Hi Marta, three of our hospital dealers keep asking for the same thing: a self-driving delivery robot with three open trays, so nurses don't have to suit up each time an isolation patient needs a meal or pills. Staff load it and pick a room. It drives there, announces itself, waits and comes back. Each tray takes 10 kg and a covered dish 190 mm across and 100 mm tall. Keep all three between 500 and 1,100 mm above the floor, so people can reach them from a bed or chair.

It has to stay inside 600 x 600 mm on plan and 1,350 mm high, turn round in a 700 mm passage, and weigh under 60 kg empty. Full, it should do at least 0.8 m/s on the level, drive and hold on a 1:12 ramp, cross 8 mm door strips, and not tip on a 10 degree board. It must see people and trolley legs, feel it if it touches one anyway, and stop within 0.5 m on a level floor when someone hits the stop. After that a nurse must be able to push it aside. Run time is 8 hours, about a third of that moving. It gets wiped with disinfectant, and we can't lay anything in the floors. Our 48 V dock is settled: two sprung contacts side by side, 32 mm apart, 153 mm above the floor, on a nose 40 mm out from its wall plate. The hand charger has an XLR plug.

We'd sell about 1,000 a year, and I want it built for 3,200 euros, tooling share included. Dealers do the service, so one technician with hand tools should swap the battery on site in half an hour. We have our own assembly hall, a few lathes and mills and a print room. Nearby we can use foundries, moulders, sheet metal and welding shops, extruders, spring makers, board assemblers, platers and painters.

---

I allow 50 kg for the robot, so it weighs 80 kg full, or 785 N. The 1:12 ramp pulls back with 785/12 = 65 N. Rolling at a coefficient of 0.02 adds 16 N, so steady climbing takes 81 N. Starting on the ramp at 0.5 m/s² adds 40 N and makes it 121 N. These figures size the drive. The 700 mm passage and the 10 degree board size the footprint.

**Turning in its own width without losing grip**

With the driven wheels near one end, the far corners swing wide. An axle 100 mm from the rear of a 520 mm base would sweep at least 840 mm, too much for the passage. I put two driven wheels on a line through the middle, 360 mm apart, with four swivel casters round them. The squarish bumper then sweeps about 555 mm.

Six wheels on a stiff frame would leave the driven ones hanging over every dip, so they are sprung. A swinging arm is the cheap way. But an arm 100 mm long, pivoted at axle height, would shift the tyre's load by 60 N x 85/100 = 51 N during a hard start, a quarter of what it carries. Instead each wheel carrier slides on two upright 16 mm rods with flanged ball bearings, 10 mm each way, and drive force leaves the tyre's load alone. The spring gives 5.9 N/mm x 25 mm = 147.5 N. With some 46 N of wheel and carrier, that puts 193 N on each tyre. At a friction of 0.6 the pair grips with 232 N, which the door strips call for. At full droop it is 134 N a tyre and 161 N of grip, enough for the 121 N of a start on the ramp.

A geared motor inboard of each wheel would take the battery's place, so I buy 170 mm hub motors. Climbing asks 81 N x 0.085 m / 2 = 3.4 N m of each, against 5 rated. The start asks 5.1, against a peak of 10. At 675 degrees a second they run 1.0 m/s. Each has a spring-applied 5 N m brake that holds without current. Together the brakes give 118 N at the floor, against 65 N on the ramp.

The tyre stands 65 mm outboard of the rods. At full bump it carries 252 N, so 16 N m goes into bearings 70 mm long, about 120 N at each end of each bearing. That is light work for this size, rated at about 1,200 N. The carrier is milled from aluminium, because two bearing bores, the axle seat and the damper's pocket must agree in one block.

The casters share 398 N. If only two bear, each takes 199 N of its 400 N rating, or 258 N with both driven wheels at full droop.

**Weight low, trays open**

The base is an 8 mm laser-cut steel plate. Holes for rods and posts are reamed in one jig, and most screws go into threads in the plate. A welded frame would need machining after welding to get the rods parallel. Hexagon posts carry a 3 mm steel deck for the boards, then an 8 mm aluminium top plate. In steel that top plate would add 3.1 kg, high up. The battery hangs between the wheels, 34 mm above the floor, and comes out downward.

Four corner posts would carry the trays stiffly but would get in the way of hands. I use one column at the front and leave the trays open to the sides and rear. Its frame is two 20 x 40 slotted aluminium profiles with three cross ties and two gussets. Two upper trays, each 100 N and 136 mm behind the profiles' centre, put 27 N m into it. The lowest tray stands on pillars from the top plate. Tray rims are at 602, 763 and 975 mm. The smallest tray has 215 mm from column to rim on its mat. Over it, nearly 110 mm stays free under the next tray's bracket at the lowest point above the dish.

**What 3,200 euros allows**

At 1,000 a year, formed sheet or laminate covers would need trimming, bosses and window frames by hand on each robot. Moulded ABS, 3 mm thick, brings these with it, but every different shape costs a tool. So front and rear bumper halves are the same moulding, and so are the two upper trays. Covers are drafted to leave the mould in one pull, with a slide only where the shell's hatch and the neck's windows need it. That leaves 17 injection moulds and three compression moulds. Brackets are laser-cut and folded steel, with no press tools. Guides, posts and pillars are bar work.

**Seeing, feeling and stopping**

A lidar looks out through a slot about 200 mm above the floor, where trolley legs are, over roughly the front half circle. A depth camera in the neck covers what stands higher. Three sonars look ahead and two back. Long bare corridors give a lidar little to hold on to and the floor is off limits, so an infrared camera in the head looks at the ceiling.

The bumper's halves each slide 10 mm on three guides, held out by two springs with 9 N, and trip two switches after 1.5 mm. Braking at (118 + 16)/80 = 1.7 m/s², the remaining 8.5 mm stops the robot from 0.17 m/s at best. Above that the bumper only reports, and the sensors must have slowed the robot already. The stroke must grow to about 45 mm at the front: from the 0.3 m/s allowed near obstacles, braking takes 0.3²/(2 x 1.7) = 0.026 m, the switches' trip 1.5 mm and some 50 ms of delay, to be measured, 15 mm. At the rear, 25 mm is enough for 0.2 m/s and keeps the contacts 27 mm inside the nose, within the dock's reach. Guides, springs, switches and the room behind both halves have to be worked out for this.

The stop button has two contacts, each breaking its own relay. Either relay cuts both motors and sets both brakes without software. A button on the head frees the brakes while held.

The dock contacts and XLR socket sit at the rear on one panel, with the contacts at the dock's height and spacing. They lie 12 mm inside the bumper's nose, which the dock's 40 mm nose reaches easily.

**Wiring, assembly and service**

Power, control and two driver boards lie on the deck. Motor leads rise through grommets with slack for the wheels' travel. The column's harness is tied to the cross ties. The computer hangs behind a rear hatch with its sockets facing out.

Casters, suspensions, bumper and lidar go onto the bottom plate first. Then come the sensor band, deck, motors, battery and column frame, and the drives are tested with wheels raised and the head cap, which holds the stop button, plugged in loose. Light ring, shell, neck and collar are lowered over the frame, followed by the column's rear cover, the head, the column's front, trays and skirt. The battery comes down in its bay after four screws from below. Its lead has a loop so that it is unplugged under the plate, and four more screws free the pack from the bay.

**Check against the brief**

- Size: met, 510 x 521 x 1,200 mm. The changes still open make it 521 + 35 + 15 = 571 mm long and up to 510 + 2 x 20 = 550 mm wide, which leaves 25 mm a side for touch edges. Turning: met, about 555 mm. At the full 600 mm of width, the front corners would sweep 2 x √(240² + 222²) = 654 mm.
- Mass: met at an estimated 50 kg; to be weighed.
- Trays: dish and reach are met. 10 kg each is not shown yet: strength and sway of the profiles, their foot screws and the grip of the brackets' slot screws have to be worked out, then tried under load.
- Speed: met, 1.0 m/s.
- Ramp: met on a dry floor for starting, climbing and holding, also at full droop. On a wet one, to be tested.
- Door strips: met from rest on a dry floor. Trailing 20 mm, the front casters carry 180/320 of the casters' load. Lifting them over 8 mm takes 0.88 x 224 = 197 N, against 232 N of grip, and asks 197 N x 0.085 m / 2 = 8.4 N m of each motor, under its peak. Arm springs 6 mm shorter would grip with 190 N where 0.88 x 264 = 232 N is needed. The price is more pitching in hard stops, and an empty robot that may rock on a strip: with both driven wheels up on it, only 490 - 2 x (5.9 x 33 + 46) = 9 N stays on the casters; to be tested. On worn or damp floors, and on the run at 0.3 m/s, to be tested.
- Tipping: missed, for want of margin. With all casters turned inward the support is 106 mm to the side and the centre of mass about 480 mm up, which gives 12 degrees. But from about 6 degrees the high-side spring rocks the body until its wheel reaches the droop stop. That adds 2 degrees and leaves almost nothing in hand on the board, so the casters must stand 20 mm further out, for 126/480 or 14.7 degrees; the base grows wider. Plate, caster seats, bumper and skirt have to be worked out round them, and the result tested.
- Stop: 0.3 m from 1 m/s plus the relays' and brakes' delay; to be tested. At 1.7 m/s² the stop takes 80 x 1.7 x 480/320 = 204 N off the rear casters, which carry 398 x 140/320 = 174 N. They lift briefly, and the body pitches by up to 4 degrees, where the driven wheels reach their droop stops; that costs some grip, but leaves 161 N for the brakes' 118 N. Downhill it runs longer.
- Seeing people and trolley legs: to be tested, above all toward the rear, where only two sonars look.
- Touch: met for feet and trolley wheels at front and rear, to be tested at the corners. Stopping within the bumper's stroke is missed above 0.17 m/s. Missed for a knock square on the side or above the bumper. Pressure-sensitive edges on the bumper's sides and round skirt, column and tray rims must trip the stop relays, at a cost in parts and width. Their profiles, fixing and wiring have to be worked out.
- Pushing aside: met while the pack has charge. With a flat pack the brakes stay on, and the robot would be stuck where it stopped. So the power board drops all other loads at 5% charge, which keeps 29 Wh for the 19 W coils, or 1.5 hours with the button held.
- Run time: to be tested with a new pack, missed with a worn one. About 48 W of electronics and a third of 45 W for driving and brake coils make 63 W, or 8.7 hours from the 547 Wh above the brakes' reserve when new. Worn to 80%, the pack misses with (461 - 29)/63 = 6.9 hours, so a pack of at least 14 Ah and room for it have to be worked out.
- Dock and charger: contact positions and plug are met.
- Disinfectant: to be tested on ABS, and on the acrylic and polycarbonate parts, which craze more easily. The robot may be wiped, not hosed.
- Finding its way without floor marks: to be tested.
- Picking a room and announcing itself: touch screen and loudspeaker are in the model; the software and how well it is heard are to be tested.
- Battery swap: to be timed. One person must not lift 50 kg, so the technician must lay the robot on its back on a thick pad, with trays empty and rear casters chocked. Its centre of mass is then some 270 mm from the floor end, so this takes about 490 N x 270/1,100 = 120 N at the head.
- Cost: not costed. Parts, assembly and each robot's share of the 20 moulds must be priced against the 3,200 euros before release. Shared moulds, folded brackets and bought hub motors serve it.

Two trade-offs fall on the dealers. The blue shell comes off only after trays, head and column covers. A motor unbolts from below, but its lead is plugged in above the deck and tied to a front post, which is awkward from the rear hatch.

**It could still topple, or run into a leg**

The model that follows lacks the longer bumper strokes, the casters' wider stance, the pressure-sensitive edges and the larger battery pack. All four hold up its release.

design.py (build123d, millimetres) builds the pieces and their assembly, and ends with product, the parts list, where each made piece names the folder of its shop programs. Its other words: bodies: what moves as one, the first standing still; joins: how the copies of a body hold; joints: a tree, each at 0 in the pose drawn; stops: copies that meet at the end of a range; loops: pins that close a linkage; followers: pushed along until they touch; rolls: how it runs on the floor; springs: their two ends; order: each copy with the way it comes from, and how far; show: about six seconds of the product at work; along: threaded on before the wire is fixed; carries: the load of its use; yearly: how many are made in a year; spec: the ratings, loads, sizes and flows of such a product; drives: what moves each axis; tools: tool points with their payload; harnesses: wires and cables with their ends, holds and runs, cut to length. Part 1 of 3:

FILE: design.py
"""Indoor delivery robot with three trays. It drives toward -y; z = 0 is the floor.
Shells are drawn about the robot's upright axis, at their height above the floor."""
import math
from functools import cache
from itertools import cycle

from build123d import *


SIDES = (-1, 1)
WALL = 3  # moulded covers
DRAFT = 1
RIB = 1.6
SEAM = 0.3
CLEAR = {3: 3.4, 4: 4.5, 5: 5.5, 6: 6.6, 8: 9}  # ISO 273 clearance holes
PITCH = {3: 0.5, 4: 0.7, 5: 0.8, 6: 1, 8: 1.25}
CLINCH = {4: 5.4}  # holes for self-clinching nuts
PILOT = 3.4  # for 4.2 thread-forming screws

# Bumper. Profiles are (half width, height, corner radius); fullness 2 is a circle in plan.
BUMPER_FULLNESS = 2.5
BUMPER_TRAVEL = 10  # each half slides toward the axle; its nose leads skirt and band by more than this
BUMPER_SET = (BUMPER_TRAVEL + 1) / 2  # half the gap between the front and the rear half
CARRIER_TOP = 72
CARRIER_PROFILE = [(248, 33, 0), (247, CARRIER_TOP, 4), (232, CARRIER_TOP, 0)]
CARRIER_GUARD = [(231.7, 86, 0.6), (230.1, 86, 0.6), (229.8, CARRIER_TOP - WALL, 0)]  # back wall of the recess: it keeps fingers from the wheels
STRIP_PROFILE = [(248.05, 33, 0), (255, 33, 5), (254.5, 64, 5), (247.25, 64, 0)]
GUIDES, GUIDE_D = [(0, -218), (-221, -30), (221, -30)], 8  # of the front half
BUMPER_PADS = [(s * 38, -237 - BUMPER_SET) for s in SIDES]  # where springs and switches bear
BUMPER_PAD_Z = 58

# Skirt
SKIRT_BOTTOM, SLOT_FLOOR, SLOT_ROOF = 88, 190, 208
LIP_HALF, SKIRT_HALF, RIDGE_HALF = 240, 241, 250
SKIRT_PROFILE = [(LIP_HALF, SKIRT_BOTTOM, 0), (LIP_HALF, 111.5, 1), (RIDGE_HALF, 115.5, 3.6), (RIDGE_HALF, 122, 5), (SKIRT_HALF, 134, 12), (SKIRT_HALF, 172, 4),
                 (RIDGE_HALF, 177, 3.6), (RIDGE_HALF, 184, 4), (232, 187, 20), (180, SLOT_FLOOR, 0)]
RIDGE_RUN_OUT = (6.5, 8)  # both ridges sink by so much toward the sides, with this power of the sine
SKIRT_FULLNESS = (2.4, 2.1)  # at its bottom and its top
LEDGE_Z, LEDGE_FALL, SEAM_FLARE = 180, 1.2, 1.4  # its top ledge and its wall fall away from the side seams for draft
LUG_PIN, SEAM_PLATE, SEAM_Z, SEAM_SCREW_Y, SEAM_KINK = 8, (32, 16, 3), 100, 9, 2.3  # what holds the skirt's halves
PILLAR_CIRCLE, PILLAR_SPREAD = 170, 12  # radius; degrees to each side of a caster
INSERT_X, INSERT_TOP = (134, 208), 110
INSERT_END = -124  # the outer tab ends blunt here
SLIT_X, SLIT = 217, (4, 12)  # a vent outboard of each insert
SERVICE_Y, SERVICE_Z, SERVICE_WELL = 220, 153, (128, 30)

# Sensor band and light ring
BAND_R, BAND_FOOT, BAND_TOP, BAND_NECK = 249, SLOT_FLOOR + 1, 253, 188
BAND_PROFILE = [(BAND_NECK, BAND_FOOT, 0), (BAND_NECK + 0.5, SLOT_ROOF, 1), (BAND_R - 0.8, SLOT_ROOF, 3.6), (BAND_R, BAND_TOP, 0)]
SONAR_ANGLES = (-40, 0, 40, 155, 205)
SONAR_Z, SONAR_D, SONAR_PITCH = 232, 16, 26
HOOD_WIDTH, HOOD_T = 132, 3
LIDAR_Y, LIDAR_Z, LIDAR_HEAD, LIDAR_BOLTS = -192, 152, 48, 44
RING_TOP, RING_INNER = 266, 231
RING_PROFILE = [(BAND_R, BAND_TOP, 0), (248.9, 259, 6), (242, RING_TOP, 4), (RING_INNER - WALL + 0.3, RING_TOP, 3.6), (RING_INNER - WALL, 246, 0)]

# Blue shell, neck and collar
SHELL_TOP, NECK_TOP = 468, 540
NECK_R = (166, 161.5)
SHELL_PROFILE = [(240, RING_TOP, 0), (235, 318, 240), (NECK_R[0] + 0.5, SHELL_TOP, 1), (146, SHELL_TOP, 0)]
HATCH, HATCH_CORNER, HATCH_FRAME_T = [(140, 292), (108, 432)], 22, 4  # half width and height of its corners
HATCH_SCREW_Z, HATCH_SCREW_ANGLE, SUNK_M3 = 362, 31, 6.8
SHELL_BRIDGE = (32, 44)  # middle and width of the bar across its top
SHELL_SCREW_R, SHELL_SCREW_ANGLES = 152, (-160, -105, -45, 45, 105, 160)
DEPTH_Z, DEPTH_PANE = 497, (25, 31, 4)
DEPTH_WING = [(69, -13.5, 7), (69, 13.5, 7), (40, 13.5, 50), (19, 7, 8), (19, -7, 8), (40, -13.5, 50)]
COLLAR_TOP = 567
COLLAR_PROFILE = [(172, 532, 0), (171.5, 546, 10), (156, COLLAR_TOP, 6), (0, COLLAR_TOP, 0)]
TRAY_PILLARS = [(s * x, y) for x, y in ((112, -25), (62, 95)) for s in SIDES]

# Column: it rises straight, then bends back about a level axis
COLUMN_FRONT, COLUMN_BACK = -170, -80
BEND_Y, BEND_Z = -25, 1054
COLUMN_HALF, COLUMN_TAPER, COLUMN_CORNER, HEIGHT = 118.5, 10, 9, 1200
# (height, degrees round the bend, radius of the crown)
COLUMN_ROWS = [(530, 0, 170), (620, 0, 173), (710, 0, 182), (800, 0, 198), (880, 0, 220), (950, 0, 250), (1010, 0, 290), (BEND_Z, 0, 335),
               (BEND_Z, 16, 400), (BEND_Z, 32, 500), (BEND_Z, 48, 660), (BEND_Z, 64, 900), (BEND_Z, 80, 1250), (BEND_Z, 96, 1600)]
HEAD_Y, HEAD_Z, CAP_DRAFT = -32, 1094, 2  # the cap's front and bottom edge
BACK_PROFILE = [(COLUMN_BACK, 520, 0), (COLUMN_BACK, 1062, 50),
                *((HEAD_Y + (z - HEAD_Z) * math.tan(math.radians(CAP_DRAFT)), z, r) for z, r in ((1084, 6), (1220, 0)))]
BEZEL_Y = -186
BEZEL_ROWS = [(-125, 194, 996, 1136, 24), (BEZEL_Y, 138, 1014, 1098, 14)]  # (y, width, bottom, top, corner)
EYE_Z, EYE_WINDOW, PANE_T = 1069, (127, 49, 14), 1.5
MIC_Z, MIC_PITCH, MIC_D = 1026, 27, 10
EYE_DISPLAY, SOUND_MESH = (114, 38, 7), (72, 16, 0.2)
SOUND_SEAL, LENS_SEAL = (14, 8, 10.5), (20, 14, 4.7)  # foam: outside, bore, free length
COLUMN_SCREWS, COLUMN_SCREW_Y = [(s * 52, z) for z in (640, 830, 1000) for s in SIDES], -145

# Head cap
CAP_HALF, CAP_BACK, CAP_EDGE, SCREEN_LEAN = 93, 72, 8, 30
TOP_WINDOW_Y, TOP_WINDOW_D = 3, 42
SCREEN, SCREEN_BODY, SCREEN_Z = (165, 100), (150, 78), 1146  # 7 inch panel
BUTTON_Y, RELEASE_Y, BUTTON_Z, STOP_D, START_D = 38, 6, 1150, 22.3, 16.2  # IEC 60947-5-1 panel holes
CAP_SCREW_Y, CAP_SCREW_Z = (-10, 85), 1110

# Trays
TRAY_R, TRAY_RIM, TRAY_TOPS = 172, 14, (763, 975)
LOW_TRAY_R, LOW_TRAY_TOP = 147, 602
TRAY_EDGE, TRAY_DEPTH, TRAY_SEAT, TRAY_NOTCH = 7, 4, TRAY_RIM, 239.5
TRAY_SCREWS = [(s * 65, y) for y in (-45, 95) for s in SIDES]
TRAY_RIB_X, TRAY_RIB_Y = [32.5 * k for k in range(-4, 5)], range(-45, 131, 35)
MAT_T, MAT_RIB_PITCH = 2, 10

# Frame
PLATE_T, PLATE_TOP, PLATE_WIDTH, PLATE_CORNER = 8, 42, 464, 185
PLATE_NOSE = 240  # backs each half of the bumper at the end of its stroke
POST_FLATS, POST_LENGTH, POST_PITCH = 22, 206, (190, 140)
SPIGOT_D, SPIGOT_PLAY = 12, 0.06  # posts and guide rods stand in reamed holes
WASHER_T = {4: 1.6, 6: 3, 8: 4}  # DIN 7349
DECK_T, DECK_R, DECK_Z = 3, 205, PLATE_TOP + POST_LENGTH
DECK_TOP = DECK_Z + DECK_T
TOP_PLATE_T, TOP_PLATE_R, TOP_PLATE_Z = 8, 158, DECK_TOP + POST_LENGTH
FRAME_TOP = TOP_PLATE_Z + TOP_PLATE_T
PILLAR_FLATS, PILLAR_LENGTH = 14, COLLAR_TOP - WALL - FRAME_TOP
GROMMET_HOLE = 32
MOTOR_WAY, SIGNAL_WAY, SUPPLY_WAY = (52, -88), (84, 12), (108, 130)
DECK_WAYS = [(s * x, y) for x, y in (MOTOR_WAY, SIGNAL_WAY, SUPPLY_WAY) for s in SIDES]
DRIVER_BRIDGE_X, DRIVER_BRIDGE_Y = 135, (100, 78)  # supply, CAN
COLUMN_WAY, COLUMN_WAY_D = (0, -58), 44
# Tie mounts on the posts' flats: (corner in x, corner in y, height) and the way they face, in degrees from straight ahead
TIE_MOUNT, INNER_MOUNTS = (12, 4), {(-1, -1): (168, 214, 228), (1, -1): (168, 184, 228), (-1, 1): (168, 228, 330), (1, 1): (168, 184, 228, 320, 334)}
TIE_MOUNTS = {**{(i, j, z): -90 * i for (i, j), heights in INNER_MOUNTS.items() for z in heights}, **{(i, -1, z): a * i for i in SIDES for z, a in ((198, 30), (315, -150))}}

# Casters
CASTER_X, CASTER_Y, CASTER_TRAIL, CASTER_R, CASTER_HEIGHT, CASTER_BOLTS = 126, 160, 20, 32, 85, 45
CASTER_CIRCLE, CASTER_ANGLE = math.hypot(CASTER_X, CASTER_Y), math.degrees(math.atan2(CASTER_X, CASTER_Y))
CASTER_ANGLES = (-CASTER_ANGLE, CASTER_ANGLE, 180 - CASTER_ANGLE, 180 + CASTER_ANGLE)
PILLAR_ANGLES = [a + s * PILLAR_SPREAD for a in CASTER_ANGLES for s in SIDES]
CASTER_SWEEP, CASTER_PLATE_T = 110, 3
SEAT_T, SEAT_WIDTH, SEAT_SPAN, SEAT_LENGTH, SEAT_BOLTS = 3, 62, 116, 160, (144, 20, 0, 6)

# Drive and suspension; heights are from the axle
# Each wheel carrier slides on two upright rods, so driving and braking do not change the load on its tyre.
# The controller keeps to 0.5 m/s2, to 0.3 m/s over sills of up to 10 mm and near obstacles, and to 0.2 m/s in reverse.
TRACK, WHEEL_R, TYRE_WIDTH, WHEEL_TRAVEL = 360, 85, 48, 10
AXLE_D, AXLE_FLAT, AXLE_LENGTH = 16, 6.5, 84
BRAKE_D, BRAKE_BACK = 84, 43  # its back lies so far inboard of the tyre's middle
CORE_R, CORE_WIDTH, CORE_SLOTS, MAGNET_R, BACK_IRON_R = (35, 55), 22, 27, (55.6, 59), 62  # inside the hub motor
STRUT_X, WHEEL_CARRIER, WHEEL_CARRIER_Z, WHEEL_CARRIER_THREADS = 115, (38, 110, 4), (-6, 40), {4: 12, 6: 16}
CAP, CAP_T, CAP_BOLTS = (32, 42, 3), 12, (14, 26)
ROD_D, ROD_PITCH, ROD_LENGTH = 16, 72, 194
BEARING_D, BEARING_LENGTH, BEARING_FLANGE, BEARING_BOLTS = 28, 70, (37, 6), 38 / math.sqrt(2)  # LMK16LUU
BRIDGE_T, BRIDGE_GAP, BRIDGE_LENGTH, BRIDGE_DEPTH = 4, 32, 100, 21
BRIDGE_OUT = BRIDGE_GAP / 2 + BRIDGE_T
CROSS_PIN_D, DOWEL_SEAT, PIN_PLAY = 6, 5.98, 0.6
SLEEVE_TUBE = (24, 15.5)  # rubber, stretched onto the rods
LOWER_EYE, UPPER_EYE, EYE_WIDTH, DAMPER_TRAVEL = 26, 140, 12, 20
EYE_POCKET = (27, EYE_WIDTH + 0.2, 23)  # length, width, depth
SPRING_SEAT_Z, SPRING_SEAT_T, SPRING_SEAT_THREAD = 18, 5, 20  # the nut that sets the preload, above the lower eye
# Springs: wire, outside, active coils, free length, fitted length
ARM_SPRING = (3, 28, 9, 102, 77)  # 5.9 N/mm: 193 N at the tyre, with the weight of wheel and carrier
BUMPER_SPRING = (0.7, 9, 8, 34, 24)
SWITCH_BRACKET_T, SWITCH_BRACKET_BOLTS, SWITCH_NUT_T, SWITCH_SETTING = 2.5, (22, 34), 3, 3

# Battery, lidar stand and service panel
BATTERY, BAY_T, PAD_T, STRAP_WIDTH, STRAP_BOLTS = (150, 176, 105), 3, 6, 60, (36, 206)
BAY_FLOOR, BAY_BOLTS, BAY_PLAY, STRAP_T, PAD_SQUEEZE = PLATE_TOP - PLATE_T, (96, 212), 1, 2, 2
BATTERY_PAD = (56, 156, 4)  # width, length, corner
STAND_T, STAND_BOLTS = 3, [(-18, -136), (18, -136)]
PANEL_T, PANEL_BOLTS, PANEL_PARTS_X = 2, [(-20, 203), (20, 203)], 45
SOCKET_D, SOCKET_SCREWS = 24, [(-12, -9.5), (12, 9.5)]  # XLR, D-size flange
BLOCK, CONTACT_PITCH, CONTACT_D, BLOCK_BOLT_PITCH = (56, 26, 24), 32, 10, 14

# Column frame
UPRIGHT_X, UPRIGHT_Y, UPRIGHT = 80, -106, (20, 40)  # 20 series profile, slot 6
PORT_THREAD, PORT_DEPTH = 5, 16
UPRIGHT_FRONT, UPRIGHT_BACK = UPRIGHT_Y - UPRIGHT[1] / 2, UPRIGHT_Y + UPRIGHT[1] / 2
UPRIGHT_PORTS = [(s * UPRIGHT_X, UPRIGHT_Y + j * 10) for s in SIDES for j in SIDES]
COVER_SCREWS, WELL_FLOOR = [(s * UPRIGHT_X, z) for z in (625, 1015) for s in SIDES], 2.5
GUSSET_T, GUSSET_LEG, GUSSET_REACH, GUSSET_BOLTS = 2.5, 90, 16, (40, 76)
TIE_T, TIE_SIZE, TIE_Z, TIE_BOLTS = 2.5, (176, 70), (720, 900, 1055), (2 * UPRIGHT_X, 44)
BRACKET_T, BRACKET_DEPTH, BRACKET_BOLTS = 2.5, 48, [(UPRIGHT_Y - 10, -17), (UPRIGHT_Y + 10, -39)]
HEAD_T, HEAD_FLANGE, HEAD_BACK = 5, 25, 126  # the plate ends 0.8 short of the cap's sloping back
CAMERA_BACK, CAMERA_BRACKET_T, CAMERA_BOLT_PITCH, CAMERA_FOOT_Y = -117, 2.5, 95, -100
CEILING_BOLTS, CEILING_STANDOFF, CEILING_LAMPS = 32, 70, 26
SPEAKER_AT, SPEAKER_BOLTS = (-52, 0), 34

# Boards: length, width, and the pitch of their four screws
BOARD_T, BOARD_STANDOFF, FACE_STANDOFF = 1.6, 12, 45
POWER_BOARD, POWER_AT = (160, 114, 150, 104), (0, 126)
CONTROL_BOARD, CONTROL_AT = (130, 70, 120, 60), (0, 28)
DRIVER_BOARD, DRIVER_X = (72, 120, 62, 110), 160
FACE_BOARD = (132, 76, 122, 50)

# The computer hangs under a shelf behind the hatch, with its sockets and the shelf's two screws facing it
COMPUTER, COMPUTER_Y, COMPUTER_BOLTS = (140, 110, 46), 45, (120, 122)
SHELF_T, SHELF_Y, SHELF_Z, SHELF_SCREW_X, SHELF_SCREW_Z, HANGER_SCREW_Y = 2.5, 122, 396, 30, 412, 104


# ---------------------------------------------------------------- drawing aids

def tan(degrees):
    return math.tan(math.radians(degrees))


def polar(radius, degrees):
    """A place in plan, by its angle from straight ahead."""
    return radius * math.sin(math.radians(degrees)), -radius * math.cos(math.radians(degrees))


def grid(dx, dy, x=0, y=0):
    return [(x + i * dx / 2, y + j * dy / 2) for j in SIDES for i in SIDES]


def both_ends(places):
    """Places at the front, and the same turned to the rear."""
    return [*places, *((-x, -y) for x, y in places)]


def shape(points):
    """A face in XY through corners (u, v) or (u, v, radius)."""
    spots, ends, edges = [Vector(p[0], p[1]) for p in points], [], []
    for k, (p, at) in enumerate(zip(points, spots)):
        a, b = (spots[k - 1] - at).normalized(), (spots[(k + 1) % len(spots)] - at).normalized()
        radius, half = p[2] if len(p) > 2 else 0, math.radians(a.get_angle(b)) / 2
        run = radius / math.tan(half)
        ends.append((at + a * run, at + (a + b).normalized() * (radius / math.sin(half) - radius), at + b * run) if radius else (at,))
    for here, after in zip(ends, ends[1:] + ends[:1]):
        if len(here) == 3:
            edges.append(Edge.make_three_point_arc(*here))
        if (after[0] - here[-1]).length > 1e-6:
            edges.append(Edge.make_line(here[-1], after[0]))
    return Face(Wire(edges))


def oblong(width, height, radius=0, u=0, v=0):
    return shape([(u + i * width / 2, v + j * height / 2, radius) for i, j in ((-1, -1), (1, -1), (1, 1), (-1, 1))])


def both_sides(half):
    """Corners of an outline that is symmetric about u = 0."""
    return [*half, *((-p[0], *p[1:]) for p in reversed(half))]


def shifted(path, by):
    """The profile moved to its left, with concentric corners."""
    spots = [Vector(p[0], p[1]) for p in path]
    ways = [(b - a).normalized() for a, b in zip(spots, spots[1:])]
    out = []
    for p, at, a, b in zip(path, spots, ways[:1] + ways, ways + ways[-1:]):
        left = Vector(-a.Y - b.Y, a.X + b.X)
        if a is b:  # an end stays level or upright
            left = Vector(left.X, 0) if abs(left.X) > abs(left.Y) else Vector(0, left.Y)
        at += left * (by / left.dot(Vector(-a.Y, a.X)))
        out.append((at.X, at.Y, p[2] and max(p[2] - by * math.copysign(1, a.cross(b).Z), 0.5)))
    return out


def wall_section(path, wall=WALL):
    """Corners of an even wall that lies left of a profile."""
    return [*path, *reversed(shifted(path, wall))]


def spun(corners):
    return Solid.revolve(Plane.XZ * shape(corners), 360, Axis.Z)


def blend(first, second):
    return Solid.make_loft([first.outer_wire(), second.outer_wire()], ruled=True)


def peg(at, way, d, length, draft=DRAFT):
    """A boss or core pin, d across at its tip, that widens along way."""
    return Solid.make_cone(d / 2, d / 2 + length * tan(draft), length, Plane(origin=at, z_dir=way))


def pad(plane, width, height, radius, depth, draft=DRAFT):
    """A rib or pocket that widens from plane along its normal."""
    grow = abs(depth) * tan(draft)
    return blend(plane * oblong(width, height, radius), plane.offset(depth) * oblong(width + 2 * grow, height + 2 * grow, radius and radius + grow))


def swell(degrees, fullness):
    """How far a squared-off round stands out at this angle, beside a circle."""
    return sum(abs(v) ** fullness for v in polar(1, degrees)) ** (-1 / fullness)


def squircle(half, fullness):
    return Face(Wire([Edge.make_spline([Vector(polar(half * swell(a, fullness), a)) for a in range(0, 360, 10)], periodic=True)]))


def front_half(corners, fullness, fall=lambda z: 0, flare=0, sink=lambda r, a: 0):
    """A section carried round the front half of the base; fullness and fall are functions of height, sink of radius and angle."""
    section = lambda a: shape([((r - sink(r, a)) * swell(a, fullness(z)) - flare * (1 - (a / 90) ** 10), z - fall(z) * (1 - (a / 90) ** 4), c) for r, z, c in corners])
    return Solid.make_loft([(Rot(Z=a - 90) * (Plane.XZ * section(a))).outer_wire() for a in range(-90, 91, 10)])


def facing(y, x=0, z=0):
    """An upright plane whose normal points ahead."""
    return Plane(origin=(x, y, z), x_dir=(1, 0, 0), z_dir=(0, -1, 0))


def folded(path, thickness):
    """The section of bent sheet that lies left of path; the inside radius is one thickness."""
    spots = [Vector(p) for p in path]
    radii = [thickness * (2 if (b - a).cross(c - b).Z > 0 else 1) for a, b, c in zip(spots, spots[1:], spots[2:])]
    return shape(wall_section([(*p, r) for p, r in zip(path, [0, *radii, 0])], thickness))


def pierce(plane, *rows):
    """Through holes square to plane in the part being built; each row is (diameter, places)."""
    add([Solid.make_cylinder(d / 2, 600, Plane(plane.from_local_coords((u, v, -300)), z_dir=plane.z_dir))
         for d, places in rows for u, v in places], mode=Mode.SUBTRACT)


def trim(plane, outline, mode=Mode.INTERSECT):
    """Trims the part being built to an outline as seen square to plane."""
    add(Solid.extrude(plane.offset(-300) * outline, plane.z_dir * 600), mode=mode)


def turned(*corners):
    """A round piece from its half section (radius, z)."""
    with BuildPart() as piece:
        with BuildSketch(Plane.XZ):
            add(shape(corners))
        revolve(axis=Axis.Z)
    return piece.part


def tapped_end(d, depth, z, way):
    """Half section of a blind tapped hole, from the drill's point to its mouth at z."""
    core, drilled = (d - PITCH[d]) / 2, depth + 3 * PITCH[d]
    return [(r, z + way * h) for r, h in ((0, drilled + 0.6 * core), (core, drilled), (core, depth), (d / 2, depth), (d / 2, 0))]


ON_BASE = (Align.CENTER, Align.CENTER, Align.MIN)


# ---------------------------------------------------------------- covers

def bumper_half(corners):
    return front_half(corners, lambda z: BUMPER_FULLNESS)


def make_bumper_carrier():
    """Half of the ring; front and rear are alike."""
    under, slots = CARRIER_TOP - WALL, [(x, y + BUMPER_SET - BUMPER_TRAVEL / 2) for x, y in GUIDES]
    with BuildPart() as carrier:
        add(bumper_half([*CARRIER_PROFILE, *CARRIER_GUARD, *wall_section(CARRIER_PROFILE)[-2:]]))
        split(bisect_by=Plane(origin=(0, -0.1, CARRIER_PROFILE[0][1]), z_dir=(0, -1, -tan(DRAFT))))
        with BuildSketch(Plane.XY.offset(under - 0.5)):  # lands that ride on the guides
            with Locations(*slots):
                RectangleRounded(22, GUIDE_D + BUMPER_TRAVEL + 12, 1)
            add(squircle(CARRIER_PROFILE[-1][0] - 1, BUMPER_FULLNESS), mode=Mode.INTERSECT)
        extrude(amount=WALL + 1)
        add([pad(Plane(origin=(x, y + BUMPER_SET - 1.25, BUMPER_PAD_Z - 7)), 14, 2.3, 0, 19, 0.5) for x, y in BUMPER_PADS])
        with BuildSketch(Plane.XY.offset(under - 1)), Locations(*slots):
            RectangleRounded(GUIDE_D + 0.5, GUIDE_D + BUMPER_TRAVEL + 0.1, GUIDE_D / 2)
        extrude(amount=WALL + 2, mode=Mode.SUBTRACT)
    return carrier.part


def make_bumper_strip():
    with BuildPart() as strip:
        add(bumper_half(STRIP_PROFILE))
    return strip.part


def skirt_half(corners):
    low, high = SKIRT_FULLNESS
    return front_half(corners, lambda z: low + (high - low) * min(max((z - 124) / (170 - 124), 0), 1), lambda z: LEDGE_FALL * (z > LEDGE_Z), SEAM_FLARE,
                      lambda r, a: RIDGE_RUN_OUT[0] * math.sin(math.radians(a)) ** RIDGE_RUN_OUT[1] * (r > SKIRT_HALF + WALL))


def skirt_lugs():
    """Slotted lugs that slide onto the pillars, round the sensor band's pins"""
    seats, low = [polar(PILLAR_CIRCLE, a) for a in PILLAR_ANGLES[:4]], SLOT_FLOOR - WALL
    with BuildPart() as lugs:
        with BuildSketch(Plane.XY.offset(low)), Locations(*seats):
            add(shape(both_sides([(11, -7), (10.5, 8, 2), (LUG_PIN / 2 + 0.5, 8, 2), (LUG_PIN / 2 + 0.2, -LUG_PIN / 2 - 0.2, 4)])))
        extrude(amount=WALL)
        add([pad(facing(y - 7, x, low + WALL / 2), 22, WALL, 0, 34) for x, y in seats])
        trim(Plane.XY, squircle(SKIRT_PROFILE[-1][0] + 2, SKIRT_FULLNESS[1]))
    return lugs.part


def lidar_notch(grow=0):
    half = LIDAR_HEAD / 2 + grow
    return shape(both_sides([(half + 1.5, LIDAR_Y - half - 2, half), (half + 3, -160, 0)]))


def seam_screw(side, end):
    """Head of a screw beside a side seam, with z pointing out of the skirt."""
    return Plane(origin=(side * (LIP_HALF - SEAM_SCREW_Y * tan(SEAM_KINK)), end * SEAM_SCREW_Y, SEAM_Z), x_dir=(0, 0, 1), z_dir=(side, end * tan(SEAM_KINK), 0))


def sunk_holes(heads):
    """Countersunk holes for M3 through a cover, drilled after moulding."""
    r, top = CLEAR[3] / 2, SUNK_M3 / 2
    return [head * spun([(0, -WALL - 1), (r, -WALL - 1), (r, r - top), (top + 1, 1), (0, 1)]) for head in heads]


def make_front_skirt(drilled=True):
    with BuildPart() as skirt:
        add(skirt_half(wall_section(SKIRT_PROFILE)))
        add(skirt_lugs())
        with BuildSketch(facing(0)):  # notches for the red inserts, and the vents beside them
            for s in SIDES:
                add(oblong(INSERT_X[1] - INSERT_X[0], 40, 0, s * sum(INSERT_X) / 2, INSERT_TOP - 20))
                add(oblong(*SLIT, 1, s * SLIT_X, INSERT_TOP - SLIT[1] / 2))
        extrude(amount=300, mode=Mode.SUBTRACT)
        with BuildSketch(Plane.XY.offset(SLOT_FLOOR - 10)):  # the lidar's head comes up here
            add(lidar_notch())
        extrude(amount=20, mode=Mode.SUBTRACT)
        if drilled:
            add(sunk_holes(seam_screw(s, -1) for s in SIDES), mode=Mode.SUBTRACT)
    return skirt.part


def service_well(grow):
    """The recess that leads to the service panel; the rear skirt is drawn facing ahead."""
    return pad(facing(-SERVICE_Y - 2.5, z=SERVICE_Z), SERVICE_WELL[0] + 2 * grow, SERVICE_WELL[1] + 2 * grow, 5 + grow, 30)


def make_rear_skirt(drilled=True):
    inside = skirt_half([(200, 134, 0), (SKIRT_HALF - WALL / 2, 134, 0), (SKIRT_HALF - WALL / 2, 172, 0), (200, 172, 0)])
    with BuildPart() as skirt:
        add(skirt_half(wall_section(SKIRT_PROFILE)))
        add(skirt_lugs())
        add(service_well(2) & inside)
        add(pad(facing(-SERVICE_Y, z=SERVICE_Z), *SERVICE_WELL, 5, 40), mode=Mode.SUBTRACT)
        if drilled:
            add(sunk_holes(seam_screw(s, -1) for s in SIDES), mode=Mode.SUBTRACT)
    return skirt.part


def make_red_insert():
    """Lies flush in the skirt's lip; its end tabs are bonded behind it. Turned over, it fits the other side."""
    def strip(outer, inner, more):
        low, high, (near, far) = SKIRT_BOTTOM + 0.2 - more / 50, INSERT_TOP - 0.2 + more / 50, INSERT_X
        ring = skirt_half([(inner, low, 0), (outer, low + 0.12, 0), (outer, high - 0.12, 0), (inner, high, 0)])
        end = lambda x, y, lean: [(x + lean * v * tan(DRAFT), y + v) for v in (-100 * lean, 100 * lean)]
        return ring & Solid.extrude(shape(end(far + more, -145, 1) + end(near - more, -215, -1)), (0, 0, 300))
    pane, tabs = strip(LIP_HALF, LIP_HALF - WALL - 0.6, -0.2), strip(LIP_HALF - WALL - 0.05, LIP_HALF - WALL - 1.3, 5)
    with BuildPart() as insert:
        add(pane)
        add(tabs)
        split(bisect_by=facing(INSERT_END))
    return insert.part


def band_notch(grow=0):
    return pad(Plane(origin=(0, -BAND_NECK, SLOT_ROOF - HOOD_T + grow)), LIDAR_HEAD + 4 + 2 * grow, 20, 0, -20, 3)


def make_sensor_band(drilled=True):
    with BuildPart() as band:
        with BuildSketch(Plane.XZ):
            add(shape(wall_section(BAND_PROFILE)))
        revolve(axis=Axis.Z)
        with BuildSketch(Plane.XY.offset(BAND_FOOT)):  # screw lugs
            for a in PILLAR_ANGLES:
                add(Rot(Z=a) * oblong(18, 25, 2, 0, -PILLAR_CIRCLE - 4.5))
        extrude(amount=WALL)
        with Locations(*((*polar(PILLAR_CIRCLE, a), SLOT_FLOOR - WALL) for a in PILLAR_ANGLES)):  # shouldered pins that stand on the pillars
            add(spun([(0, 0), (LUG_PIN / 2 - 0.1, 0), (LUG_PIN / 2, WALL + 0.1), (PILLAR_FLATS / 2, WALL + 0.1), (PILLAR_FLATS / 2, WALL + 2), (0, WALL + 2)]))
            Hole(CLEAR[4] / 2, 3 * WALL)
        rib = pad(Plane(origin=(0, -RING_INNER - 8.3, BAND_TOP - 3)), 1.2, 16, 0, -40, 0.5)  # these centre the light ring
        add([Rot(Z=a) * rib for a in range(20, 360, 40)])
        add(band_notch(), mode=Mode.SUBTRACT)  # for the lidar
        if drilled:
            with BuildSketch(*(Rot(Z=a) * facing(-BAND_R + 8, z=SONAR_Z).location for a in SONAR_ANGLES)):
                with GridLocations(SONAR_PITCH, 1, 2, 1):
                    Circle(SONAR_D / 2 + 0.1)
            extrude(amount=10, mode=Mode.SUBTRACT)
    return band.part


def make_lidar_hood():
    """Black sheet under the slot's roof that keeps stray light from the lidar."""
    with BuildPart() as hood:
        with BuildSketch():
            Circle(BAND_R - 1.5)
            add(oblong(HOOD_WIDTH, 100, 0, 0, -BAND_R + 20), mode=Mode.INTERSECT)
            Circle(BAND_NECK + 3, mode=Mode.SUBTRACT)
            fillet(vertices(), 2)
        extrude(amount=HOOD_T)
    return hood.part


def make_light_ring():
    with BuildPart() as ring:
        with BuildSketch(Plane.XZ):
            add(shape(wall_section(RING_PROFILE)))
        revolve(axis=Axis.Z)
    return ring.part


def shell_layer(inset, wall, foot=SHELL_PROFILE[0]):
    return spun(wall_section(shifted([foot, SHELL_PROFILE[1], (*SHELL_PROFILE[2][:2], 0)], inset), wall))


def hatch_way(grow, side=0, draft=DRAFT):
    """The service hatch's outline, drawn out rearward."""
    outline = lambda g: shape(both_sides([(half + side + g, z + s * g, HATCH_CORNER + g) for (half, z), s in zip(HATCH, SIDES)]))
    return blend(facing(80) * outline(grow - 100 * tan(draft)), facing(280) * outline(grow + 100 * tan(draft)))


def hatch_screws():
    (r0, z0, _), (r1, z1, _) = SHELL_PROFILE[1:3]
    lean = (r0 - r1) / (z1 - z0)
    return [Plane(origin=(*polar(r0 - lean * (HATCH_SCREW_Z - z0), a), HATCH_SCREW_Z), z_dir=(*polar(1, a), lean)) for a in (180 + s * HATCH_SCREW_ANGLE for s in SIDES)]


def make_hatch(drilled=True):
    with BuildPart() as hatch:
        add(shell_layer(0, WALL))
        add(hatch_way(-0.5), mode=Mode.INTERSECT)
        if drilled:
            add(sunk_holes(hatch_screws()), mode=Mode.SUBTRACT)
    return hatch.part


def make_hatch_frame(drilled=True):
    """Bonded behind the opening; the hatch lies on its ledge."""
    with BuildPart() as frame:
        add(shell_layer(WALL + 0.05, HATCH_FRAME_T))
        add(hatch_way(10), mode=Mode.INTERSECT)
        add(hatch_way(-10, -18, -DRAFT), mode=Mode.SUBTRACT)
        if drilled:
            with Locations(*hatch_screws()):
                Hole(4 / 2, 10)  # for M3 heat-set inserts
    return frame.part


def make_blue_shell():
    spigot = NECK_R[0] - WALL - 0.1
    with BuildPart() as shell:
        with BuildSketch(Plane.XZ):
            add(shape(wall_section(SHELL_PROFILE)))
            add(shape([(spigot - 2.4, SHELL_TOP), (spigot, SHELL_TOP), (spigot - 0.3, SHELL_TOP + 5, 0.6), (spigot - 2.1, SHELL_TOP + 5)]))
        revolve(axis=Axis.Z)
        with BuildSketch(Plane.XY.offset(SHELL_TOP)):  # way for the column frame
            Circle(159)
            add(oblong(192, 200, 0, 0, -100), mode=Mode.INTERSECT)
        extrude(amount=-WALL - 1, mode=Mode.SUBTRACT)
        with Locations((0, SHELL_BRIDGE[0], SHELL_TOP - WALL)):
            Box(2 * SHELL_PROFILE[-1][0] + 2, SHELL_BRIDGE[1], WALL, align=ON_BASE)
            Cone(2, 1.85, WALL + 5, align=ON_BASE)  # stub of the sprue
        with Locations(*((*polar(SHELL_SCREW_R, a), SHELL_TOP) for a in SHELL_SCREW_ANGLES)):
            Hole(CLEAR[4] / 2, WALL + 1)
        add(hatch_way(0), mode=Mode.SUBTRACT)
    return shell.part


def neck_band(inset, wall, low=SHELL_TOP, high=NECK_TOP):
    radius = lambda z: NECK_R[0] + (NECK_R[1] - NECK_R[0]) * (z - SHELL_TOP) / (NECK_TOP - SHELL_TOP) - inset
    return spun([(radius(low) - wall, low), (radius(low), low), (radius(high), high), (radius(high) - wall, high)])


def depth_panes(play=0):
    with BuildPart() as panes:
        with BuildSketch(facing(-120, z=DEPTH_Z)):
            add(oblong(*DEPTH_PANE))
            add(shape(DEPTH_WING))
            add(Rot(Z=180) * shape(DEPTH_WING))
            if play:
                offset(amount=play)
        extrude(amount=60)
    return panes.part


def make_neck():
    with BuildPart() as neck:
        add(neck_band(0, WALL))
        chamfer(neck.edges().group_by(Axis.Z)[0].sort_by(SortBy.RADIUS)[-1], 0.2)
        add(depth_panes(0.2), mode=Mode.SUBTRACT)
    return neck.part


def make_depth_window():
    """Three panes on one backing strip, bonded from inside."""
    panes = neck_band(0.5, WALL) & depth_panes()
    backing = neck_band(WALL + 0.05, 1.4) & Solid.extrude(facing(0, z=DEPTH_Z) * oblong(150, 40, 5), (0, -200, 0))
    with BuildPart() as window:
        add(backing)
        add(panes)
    return window.part


def collar_body(grow):
    return spun([(0, 520, 0), (COLLAR_PROFILE[0][0] + grow, 520, 0), *shifted(COLLAR_PROFILE, -grow)[1:]])


def make_collar():
    rib = pad(Plane(origin=(0, -166, NECK_TOP)), RIB, 18, 0, 30, 0.5) & collar_body(-WALL / 2)  # these press on the neck
    with BuildPart() as collar:
        with BuildSketch(Plane.XZ):
            add(shape(wall_section(COLLAR_PROFILE)))
        revolve(axis=Axis.Z)
        add([Rot(Z=a) * rib for a in range(20, 360, 40)])
        way = lambda g: shape(both_sides([(50 + g, -152 - g, 4), (93 + g, -133 - g, 4), (93 + g, COLUMN_BACK - WALL - 1 + g, 2)]))
        add(blend(Pos(Z=NECK_TOP + 6) * way(0), Pos(Z=COLLAR_TOP + 1) * way(0.4)), mode=Mode.SUBTRACT)  # for the column frame
        with Locations(*((x, y, COLLAR_TOP) for x, y in TRAY_PILLARS)):
            Hole(CLEAR[4] / 2, WALL + 1)
    return collar.part


@cache
def column_body(inset=0):
    """The column with its eye bezel, solid, inset from the outer skin."""
    reach, corner, wires = BEND_Y - COLUMN_FRONT - inset, COLUMN_CORNER - inset, []
    for z, turn, crown in COLUMN_ROWS:
        out = Vector(0, -math.cos(math.radians(turn)), math.sin(math.radians(turn)))
        spot = lambda x, s: Vector(x, BEND_Y, z - (inset if z == COLUMN_ROWS[0][0] else 0)) + out * s
        half = lambda p: COLUMN_HALF - inset - COLUMN_TAPER * max((p.Z - NECK_TOP) / (HEIGHT - NECK_TOP), 0) ** 5 + (p.Y + 120) * tan(DRAFT)
        crown, back = crown - inset, 20 - inset
        wide = half(spot(0, reach - COLUMN_HALF ** 2 / 2 / crown - corner))
        a = math.asin((wide - corner) / (crown - corner))
        middle = reach - crown + (crown - corner) * math.cos(a)
        arc = [(wide - corner + corner * math.sin(b), middle + corner * math.cos(b)) for b in (math.pi / 2, math.pi / 4 + a / 2, a)]
        right = [(half(spot(0, back)), back), *arc]
        p = [spot(x, s) for x, s in (*right, (0, reach), *((-x, s) for x, s in reversed(right)))]
        wires.append(Wire([Edge.make_line(p[0], p[1]), *(Edge.make_three_point_arc(*p[k:k + 3]) for k in (1, 3, 5)),
                           Edge.make_line(p[7], p[8]), Edge.make_line(p[8], p[0])]))
    bezel = blend(*(facing(y + inset) * oblong(w - 1.3 * inset, top - bottom - 1.3 * inset, r - inset / 2, 0, (top + bottom) / 2)
                    for y, w, bottom, top, r in BEZEL_ROWS))
    return Solid.make_loft(wires).fuse(bezel)


def behind_column(inset=0):
    path = shifted(BACK_PROFILE, inset)
    return Solid.extrude(Plane.YZ.offset(-200) * shape([*path, (100, path[-1][1], 0), (100, path[0][1], 0)]), (400, 0, 0))


def make_column_front():
    bosses = [peg((x, COLUMN_SCREW_Y, z), (0, -1, 0), 8.4, 60, 0.5) & column_body(WALL / 2) for x, z in COLUMN_SCREWS]
    with BuildPart() as front:
        add(column_body())
        add(column_body(WALL), mode=Mode.SUBTRACT)
        add(behind_column(), mode=Mode.SUBTRACT)
        add(collar_body(SEAM), mode=Mode.SUBTRACT)
        add(bosses)
        add([peg((x, COLUMN_SCREW_Y, z), (0, -1, 0), PILOT, round(boss.bounding_box().size.Y) - 3, -0.5)
             for (x, z), boss in zip(COLUMN_SCREWS, bosses)], mode=Mode.SUBTRACT)
        with BuildSketch(facing(BEZEL_Y, z=EYE_Z)):  # rebate for the eye window
            add(oblong(EYE_WINDOW[0] + 0.4, EYE_WINDOW[1] + 0.4, EYE_WINDOW[2] + 0.2))
        extrude(amount=-PANE_T, mode=Mode.SUBTRACT)
        with BuildSketch(facing(BEZEL_Y)):
            add(oblong(EYE_WINDOW[0] - 8, EYE_WINDOW[1] - 8, EYE_WINDOW[2] - 4, 0, EYE_Z))
            with Locations((0, MIC_Z)), GridLocations(MIC_PITCH, 1, 3, 1):
                Circle(MIC_D / 2)
        extrude(amount=-WALL - 1, mode=Mode.SUBTRACT)
    return front.part


def make_eye_window():
    with BuildPart() as window:
        with BuildSketch():
            RectangleRounded(*EYE_WINDOW)
        extrude(amount=PANE_T)
    return window.part


def make_rear_cover():
    deep = COLUMN_BACK - COLUMN_SCREW_Y
    with BuildPart() as cover:
        with BuildSketch(Plane.YZ):
            add(shape(wall_section([(COLUMN_BACK, COLLAR_TOP + SEAM, 0), *BACK_PROFILE[1:]])))
        extrude(amount=COLUMN_HALF + 10, both=True)
        add(column_body(WALL + SEAM), mode=Mode.INTERSECT)
        # screw wells that reach the front's bosses, and cups that bear on the uprights
        add([peg((x, COLUMN_SCREW_Y, z), (0, 1, 0), 15, deep - 1) for x, z in COLUMN_SCREWS]
            + [peg((x, UPRIGHT_BACK, z), (0, 1, 0), 18, 5, 3) for x, z in COVER_SCREWS])
        add([peg((x, COLUMN_SCREW_Y + WELL_FLOOR, z), (0, 1, 0), 11, deep) for x, z in COLUMN_SCREWS]
            + [peg((x, UPRIGHT_BACK + WELL_FLOOR, z), (0, 1, 0), 12, 5, 3) for x, z in COVER_SCREWS], mode=Mode.SUBTRACT)
        with BuildSketch(facing(0)):
            with Locations(*COLUMN_SCREWS):
                Circle(CLEAR[4] / 2)
            with Locations(*COVER_SCREWS):
                Circle(CLEAR[5] / 2)
            for top in TRAY_TOPS:  # slits for the tray brackets
                with Locations((0, top - TRAY_SEAT - BRACKET_DEPTH / 2 - 4)), GridLocations(2 * UPRIGHT_X + UPRIGHT[0] + BRACKET_T, 1, 2, 1):
                    RectangleRounded(BRACKET_T + 1.5, BRACKET_DEPTH - 6, 1)
            add(shape(both_sides([(CAP_HALF - 2, HEAD_Z - 0.5, 1), (CAP_HALF - 2, HEAD_Z + 26, 1), (60, HEAD_Z + 26, 4), (60, HEAD_Z + 80, 8)])))
        extrude(amount=130, mode=Mode.SUBTRACT)
    return cover.part


def screen_plane():
    return Plane(origin=(0, CAP_BACK + (HEIGHT - SCREEN_Z) * tan(SCREEN_LEAN), SCREEN_Z), x_dir=(-1, 0, 0), z_dir=(0, 1, tan(SCREEN_LEAN)))


def cap_front():
    return Plane(origin=(0, HEAD_Y + SEAM, HEAD_Z), z_dir=(0, 1, -tan(CAP_DRAFT)))


def cap_side(side, y, z, inset=0):
    """A place on the cap's side, with z pointing out of it."""
    return Plane(origin=(side * (CAP_HALF - (z - HEAD_Z) * tan(CAP_DRAFT)), y, z), x_dir=(0, side, 0), z_dir=(side, 0, tan(CAP_DRAFT))).offset(-inset)


def cap_body(inset=0):
    low, top = HEAD_Z - 10, HEIGHT - inset
    back = CAP_BACK - inset / math.cos(math.radians(SCREEN_LEAN))
    level = lambda z: Pos(Z=z) * shape(both_sides([(CAP_HALF - inset - (z - HEAD_Z) * tan(CAP_DRAFT), y)
                                                   for y in (HEAD_Y - 80, back + (HEIGHT - z) * tan(SCREEN_LEAN))]))
    with BuildPart() as body:
        add(blend(level(low), level(top)))
        fillet([e for e in body.edges() if e.center().Z > low + 1 and e.center().Y > HEAD_Y - 79], CAP_EDGE - inset)
    return body.part


def cap_holes():
    """Side holes, drilled after moulding: (place, diameter)."""
    return [(cap_side(1, BUTTON_Y, BUTTON_Z), STOP_D), *((cap_side(-1, y, BUTTON_Z), START_D) for y in (BUTTON_Y, RELEASE_Y)),
            *((cap_side(s, y, CAP_SCREW_Z), CLEAR[4]) for s in SIDES for y in CAP_SCREW_Y)]


def make_head_cap(drilled=True):
    with BuildPart() as cap:
        add(cap_body())
        add(cap_body(WALL), mode=Mode.SUBTRACT)
        split(bisect_by=Plane.XY.offset(HEAD_Z))
        split(bisect_by=cap_front())
        with Locations((0, TOP_WINDOW_Y, HEIGHT)):
            CounterBoreHole(TOP_WINDOW_D / 2 - 3, TOP_WINDOW_D / 2 + 0.2, PANE_T, WALL + 1)
        middle, deep = screen_plane().origin, SCREEN_BODY[1] * math.sin(math.radians(SCREEN_LEAN))
        add(pad(Plane(origin=(0, middle.Y - 1.3, HEAD_Z + 2)), SCREEN_BODY[0] + 1, deep + 4, 1, 96, 0.6), mode=Mode.SUBTRACT)
        if drilled:
            add([Solid.make_cylinder(d / 2, WALL + 2, place.offset(-WALL - 1)) for place, d in cap_holes()], mode=Mode.SUBTRACT)
    return cap.part


def make_top_window():
    with BuildPart() as window:
        with BuildSketch():
            Circle(TOP_WINDOW_D / 2)
        extrude(amount=PANE_T)
    return window.part


def column_notch(grow=0):
    """What a tray or mat leaves free round the column, with blunt tips beside it."""
    half, back, tip = TRAY_NOTCH / 2 + grow, COLUMN_BACK + 0.5 + grow, -120 + grow
    return shape(both_sides([(200, -200), (200, tip), (half, tip), (half, back)]))


def tray_profile(radius, height):
    """Rim and floor; the rim's top is z = 0."""
    return [(radius + height * tan(DRAFT), -height, 0), (radius, 0, 3.4), (radius - TRAY_EDGE, 0, 3.4), (radius - TRAY_EDGE - 2, -TRAY_DEPTH, 0.5), (0, -TRAY_DEPTH, 0)]


def tray_ribs(ribs, low, top=-TRAY_DEPTH - 2):
    return [pad(Plane(origin=(x, y, low)), width, length, 0, top - low, 0.6) for x, y, width, length in ribs]


def make_tray():
    with BuildPart() as tray:
        with BuildSketch(Plane.XZ):
            add(shape(wall_section(tray_profile(TRAY_R, TRAY_RIM))))
        revolve(axis=Axis.Z)
        add(blend(Pos(Z=1) * column_notch(0.2), Pos(Z=-TRAY_RIM - 1) * column_notch()), mode=Mode.SUBTRACT)
        chord = lambda v: math.sqrt((TRAY_R - WALL / 2) ** 2 - v ** 2)
        spans = [(x, COLUMN_BACK + 2 if abs(x) < TRAY_NOTCH / 2 else -chord(x), chord(x)) for x in TRAY_RIB_X]
        ribs = tray_ribs([*((x, (a + b) / 2, RIB, b - a) for x, a, b in spans), *((0, y, 2 * chord(y), RIB) for y in TRAY_RIB_Y)], -TRAY_SEAT, 0)
        hollow = spun([(0, -TRAY_RIM - 1), *shifted(tray_profile(TRAY_R, TRAY_RIM + 1), WALL - 1)])
        add([rib & hollow for rib in ribs])
        add([peg((x, y, -TRAY_SEAT), (0, 0, 1), 9, 8, 5) for x, y in TRAY_SCREWS])
        with Locations(*((x, y, -TRAY_DEPTH) for x, y in TRAY_SCREWS)):
            CounterSinkHole(CLEAR[4] / 2, 4.5, TRAY_SEAT, 90)
    return tray.part


def make_low_tray():
    height = LOW_TRAY_TOP - COLLAR_TOP
    with BuildPart() as tray:
        with BuildSketch(Plane.XZ):
            add(shape(wall_section(tray_profile(LOW_TRAY_R, height))))
        revolve(axis=Axis.Z)
        add(blend(Pos(Z=1) * column_notch(0.4), Pos(Z=-height - 1) * column_notch()), mode=Mode.SUBTRACT)
        add(tray_ribs([*((x, 28, RIB, 196) for x in (-35, 35)), (0, 0, 264, RIB), (0, 55, 240, RIB)], -16))
        add([peg((x, y, -height), (0, 0, 1), 13, height - TRAY_DEPTH - 1) for x, y in TRAY_PILLARS])  # screw wells
        add([peg((x, y, WALL - height), (0, 0, 1), 9, height) for x, y in TRAY_PILLARS], mode=Mode.SUBTRACT)
        with Locations(*TRAY_PILLARS):
            Hole(CLEAR[4] / 2, height + 1)
    return tray.part


def ribbed_mat(radius):
    radius -= TRAY_EDGE + 3
    count = int((radius - 8) / MAT_RIB_PITCH)
    with BuildPart() as mat:
        with BuildSketch():
            Circle(radius)
            add(column_notch(1), mode=Mode.SUBTRACT)
        extrude(amount=MAT_T)
        ribs = []
        for x in (k * MAT_RIB_PITCH for k in range(-count, count + 1)):
            back = math.sqrt((radius - 1) ** 2 - (abs(x) + 3) ** 2)
            front = max(-back, COLUMN_BACK + 3) if abs(x) < TRAY_NOTCH / 2 + 5 else -back
            ribs.append(oblong(6, back - front, 0, x, (back + front) / 2))
        with BuildSketch(Plane.XY.offset(MAT_T)):
            add(ribs)
        extrude(amount=0.8)
    return mat.part


def make_mat():
    return ribbed_mat(TRAY_R)


def make_low_mat():
    return ribbed_mat(LOW_TRAY_R)


# ---------------------------------------------------------------- frame and running gear

def seat_place(angle):
    return Rot(Z=angle) * Pos(0, -CASTER_CIRCLE)


SEAT_SCREWS = [tuple((seat_place(a) * Pos(p)).position)[:2] for a in CASTER_ANGLES for p in grid(*SEAT_BOLTS)]
RODS = grid(2 * STRUT_X, ROD_PITCH)
BEARING_SCREWS = [p for s in SIDES for p in grid(BEARING_BOLTS, BEARING_BOLTS, y=s * ROD_PITCH / 2)]

SWITCH_SCREWS = both_ends([(x, y + BUMPER_SPRING[4] + SWITCH_NUT_T + v) for x, y in BUMPER_PADS for v in SWITCH_BRACKET_BOLTS])
HANGER_SCREWS = [(s * SHELF_SCREW_X, HANGER_SCREW_Y) for s in SIDES]
GUSSET_SCREWS = [(s * UPRIGHT_X, UPRIGHT_BACK + v) for s in SIDES for v in GUSSET_BOLTS]
CAMERA_SCREWS = [(s * CAMERA_BOLT_PITCH / 2, CAMERA_FOOT_Y) for s in SIDES]
SHELL_SCREWS = [polar(SHELL_SCREW_R, a) for a in SHELL_SCREW_ANGLES]
BOARD_SCREWS = [*grid(*POWER_BOARD[2:], *POWER_AT), *grid(*CONTROL_BOARD[2:], *CONTROL_AT), *(p for s in SIDES for p in grid(*DRIVER_BOARD[2:], s * DRIVER_X))]


def make_bottom_plate():
    with BuildPart() as plate:
        with BuildSketch():
            RectangleRounded(PLATE_WIDTH, PLATE_WIDTH, PLATE_CORNER)
            RectangleRounded(40, 2 * PLATE_NOSE, 3)
            add([seat_place(a) * oblong(CASTER_SWEEP, 2 * CASTER_SWEEP, CASTER_SWEEP / 2, 0, -CASTER_SWEEP / 2) for a in CASTER_ANGLES], mode=Mode.SUBTRACT)
            for s in SIDES:  # wheel, brake, cap and axle come out downward
                add([oblong(TYRE_WIDTH + 6, 2 * WHEEL_R + 6, 6, s * TRACK / 2), oblong(BRAKE_BACK, BRAKE_D + 6, 4, s * (TRACK - BRAKE_BACK - 6) / 2),
                     oblong(CAP[0] + 24, CAP[1] + 3, 4, s * (STRUT_X + 10)), oblong(AXLE_LENGTH + 4, AXLE_D + 6, 1, s * (TRACK - AXLE_LENGTH) / 2)], mode=Mode.SUBTRACT)
            RectangleRounded(BATTERY[0] + 2 * (BAY_PLAY + BAY_T) + 3, BATTERY[1] + 6, 5, mode=Mode.SUBTRACT)  # and so does the battery
            RectangleRounded(STRAP_WIDTH + 6, STRAP_BOLTS[1] + 26, 4, mode=Mode.SUBTRACT)
        extrude(amount=PLATE_T)
        pierce(Plane.XY, (SPIGOT_D, grid(*POST_PITCH) + RODS), (6, SEAT_SCREWS),
               (5, grid(*BAY_BOLTS) + STAND_BOLTS + PANEL_BOLTS), (4, both_ends(GUIDES) + SWITCH_SCREWS))
    return plate.part


def make_caster_seat():
    rise, (u, v) = CASTER_HEIGHT - PLATE_TOP, polar(PILLAR_CIRCLE, PILLAR_SPREAD)
    with BuildPart() as seat:
        with BuildSketch(Plane.XZ):
            add(folded(both_sides([(-SEAT_LENGTH / 2, 0), (-SEAT_SPAN / 2, 0), (-SEAT_SPAN / 2, rise)]), SEAT_T))
        extrude(amount=SEAT_WIDTH, both=True)
        ear, (front, back) = SEAT_SPAN / 2 - 10, (SEAT_BOLTS[3] + s * SEAT_BOLTS[1] for s in SIDES)
        trim(Plane.XY, shape(both_sides([(SEAT_WIDTH / 2, -SEAT_WIDTH / 2, 4), (ear, front, 4), (SEAT_LENGTH / 2, front, 8), (SEAT_LENGTH / 2, back, 8),
                                         (ear, back, 3), (ear, v + CASTER_CIRCLE + 8, 8)])))
        pierce(Plane.XY, (CLEAR[6], grid(*SEAT_BOLTS) + grid(CASTER_BOLTS, CASTER_BOLTS)), (CLEAR[4], [(s * u, v + CASTER_CIRCLE) for s in SIDES]))
    return seat.part


def make_wheel_carrier():
    """The axle passes its origin, along x."""
    (bottom, top), seat = WHEEL_CARRIER_Z, AXLE_D / 2
    with BuildPart() as carrier:
        with BuildSketch(Plane.XY.offset(bottom)):
            RectangleRounded(*WHEEL_CARRIER)
        extrude(amount=top - bottom)
        pierce(Plane.XY, (BEARING_D, [(0, s * ROD_PITCH / 2) for s in SIDES]))
        chamfer([e for e in carrier.edges().group_by(Axis.Z)[-1] if e.is_closed], 0.4)
        trim(Plane.YZ, shape(both_sides([(seat, bottom - 1), (seat, seat, seat)])), Mode.SUBTRACT)
        with BuildSketch(Plane.XY.offset(top)):  # pocket for the damper's eye
            SlotOverall(*EYE_POCKET[:2], rotation=90)
        extrude(amount=-EYE_POCKET[2], mode=Mode.SUBTRACT)
        pierce(Plane.YZ, (DOWEL_SEAT, [(0, LOWER_EYE)]))
        add([Pos(p) * spun([*tapped_end(4, WHEEL_CARRIER_THREADS[4], top, -1), (0, top)]) for p in BEARING_SCREWS]
            + [Pos(p) * spun([*tapped_end(6, WHEEL_CARRIER_THREADS[6], bottom, 1), (0, bottom)]) for p in grid(*CAP_BOLTS)], mode=Mode.SUBTRACT)
    return carrier.part


def make_strut_bridge():
    """Joins the tops of two guide rods, and carries the damper's upper eye."""
    with BuildPart() as bridge:
        with BuildSketch(Plane.XZ):
            add(folded(both_sides([(-BRIDGE_GAP / 2, -BRIDGE_DEPTH), (-BRIDGE_GAP / 2, 0)]), BRIDGE_T))
        extrude(amount=BRIDGE_LENGTH / 2, both=True)
        pierce(Plane.XY, (SPIGOT_D, [(0, s * ROD_PITCH / 2) for s in SIDES]))
        pierce(Plane.YZ, (CROSS_PIN_D + 0.1, [(0, WHEEL_R + UPPER_EYE - PLATE_TOP - ROD_LENGTH)]))
    return bridge.part


def make_axle_cap():
    with BuildPart() as cap:
        with BuildSketch():
            RectangleRounded(*CAP)
        extrude(amount=CAP_T)
        pierce(Plane.XY, (CLEAR[6], grid(*CAP_BOLTS)))
    return cap.part


def pin_section(d, groove, clip):
    """A headed pin through the strut bridge, grooved for a DIN 6799 clip."""
    r, grip = d / 2 - 0.035, 2 * BRIDGE_OUT + PIN_PLAY
    end = grip + clip + 0.05
    return [(0, -2), (d / 2 + 2, -2), (d / 2 + 2, 0), (r, 0), (r, grip), (groove / 2, grip), (groove / 2, end), (r, end), (r, end + 1.5), (r - 0.5, end + 2), (0, end + 2)]


def make_cross_pin():
    return turned(*pin_section(CROSS_PIN_D, 5, 0.7))


def tube(outside, bore, length):
    return turned((bore / 2, 0), (outside / 2, 0), (outside / 2, length), (bore / 2, length))


BEARING_TOP = WHEEL_R + WHEEL_CARRIER_Z[1] + BEARING_FLANGE[1]
EYE_SPACER = (12, 6.2, (BRIDGE_GAP - EYE_WIDTH) / 2 - 0.1)
STOP_SLEEVE = (*SLEEVE_TUBE, BEARING_TOP - BEARING_LENGTH - WHEEL_TRAVEL - PLATE_TOP)
BUMP_SLEEVE = (*SLEEVE_TUBE, PLATE_TOP + ROD_LENGTH - BEARING_TOP - WHEEL_TRAVEL)


def make_eye_spacer():
    return tube(*EYE_SPACER)


def make_stop_sleeve():
    return tube(*STOP_SLEEVE)


def make_bump_sleeve():
    return tube(*BUMP_SLEEVE)


def make_sound_seal():
    return tube(*SOUND_SEAL)


def make_lens_seal():
    return tube(*LENS_SEAL)


def coil(wire, outside, coils, free, fitted):
    return tube(outside, outside - 2 * wire, fitted)


def make_arm_spring():
    return coil(*ARM_SPRING)


def make_bumper_spring():
    return coil(*BUMPER_SPRING)


def guide_section():
    shoulder, top = CARRIER_TOP - WALL - 0.5 - PLATE_TOP, CARRIER_TOP + 0.8 - PLATE_TOP
    return [(CLEAR[4] / 2, 0), (7, 0), (7, shoulder), (GUIDE_D / 2, shoulder), (GUIDE_D / 2, top - 0.4), (GUIDE_D / 2 - 0.4, top), (CLEAR[4] / 2, top)]


def make_bumper_guide():
    return turned(*guide_section())


def make_switch_bracket():
    with BuildPart() as bracket:
        with BuildSketch(Plane.YZ):
            add(folded([(0, 24), (0, 0), (SWITCH_BRACKET_BOLTS[1] + 8, 0)], SWITCH_BRACKET_T))
        extrude(amount=9, both=True)
        with BuildSketch(), Locations(*((0, v) for v in SWITCH_BRACKET_BOLTS)):  # slots to set the switch's trip point
            SlotCenterToCenter(SWITCH_SETTING, CLEAR[4], rotation=90)
        extrude(amount=SWITCH_BRACKET_T, mode=Mode.SUBTRACT)
        pierce(Plane.XZ, (6.2, [(0, BUMPER_PAD_Z - PLATE_TOP)]))
    return bracket.part


def over_corners(flats):
    return flats / math.cos(math.radians(30))


def rod_end(size, spigot, hexagonal):
    """Half section of a rod's end, from its tip to the bar's corners; z = 0 is the face that bears."""
    r, face, bar = (SPIGOT_D - SPIGOT_PLAY) / 2, size / 2 - 0.3, (over_corners(size) if hexagonal else size) / 2
    return [*([(r - 0.3, spigot), (r, spigot - 0.3), (r, 0)] if spigot else []), (face, 0), (bar, face - bar)]


def spacer_rod(size, length, thread, depth, spigot, hexagonal):
    end = rod_end(size, spigot, hexagonal)
    with BuildPart() as rod:
        with BuildSketch(Plane.XZ):
            add(shape([*tapped_end(thread, depth, -spigot, 1), *((r, -z) for r, z in end), *((r, length + z) for r, z in reversed(end)),
                       *tapped_end(thread, depth, length + spigot, -1)[::-1]]))
        revolve(axis=Axis.Z)
        if hexagonal:
            trim(Plane.XY, shape([polar(over_corners(size) / 2, a) for a in range(30, 360, 60)]))
    return rod.part


# Bar, length between the bearing faces, thread and its depth, spigot, hexagonal
POST, PILLAR, GUIDE_ROD = (POST_FLATS, POST_LENGTH, 8, 22, 1.4, True), (PILLAR_FLATS, PILLAR_LENGTH, 4, 12, 0, True), (ROD_D, ROD_LENGTH, 6, 16, 3, False)


def make_post():
    return spacer_rod(*POST)


def make_pillar():
    return spacer_rod(*PILLAR)


def make_guide_rod():
    return spacer_rod(*GUIDE_ROD)
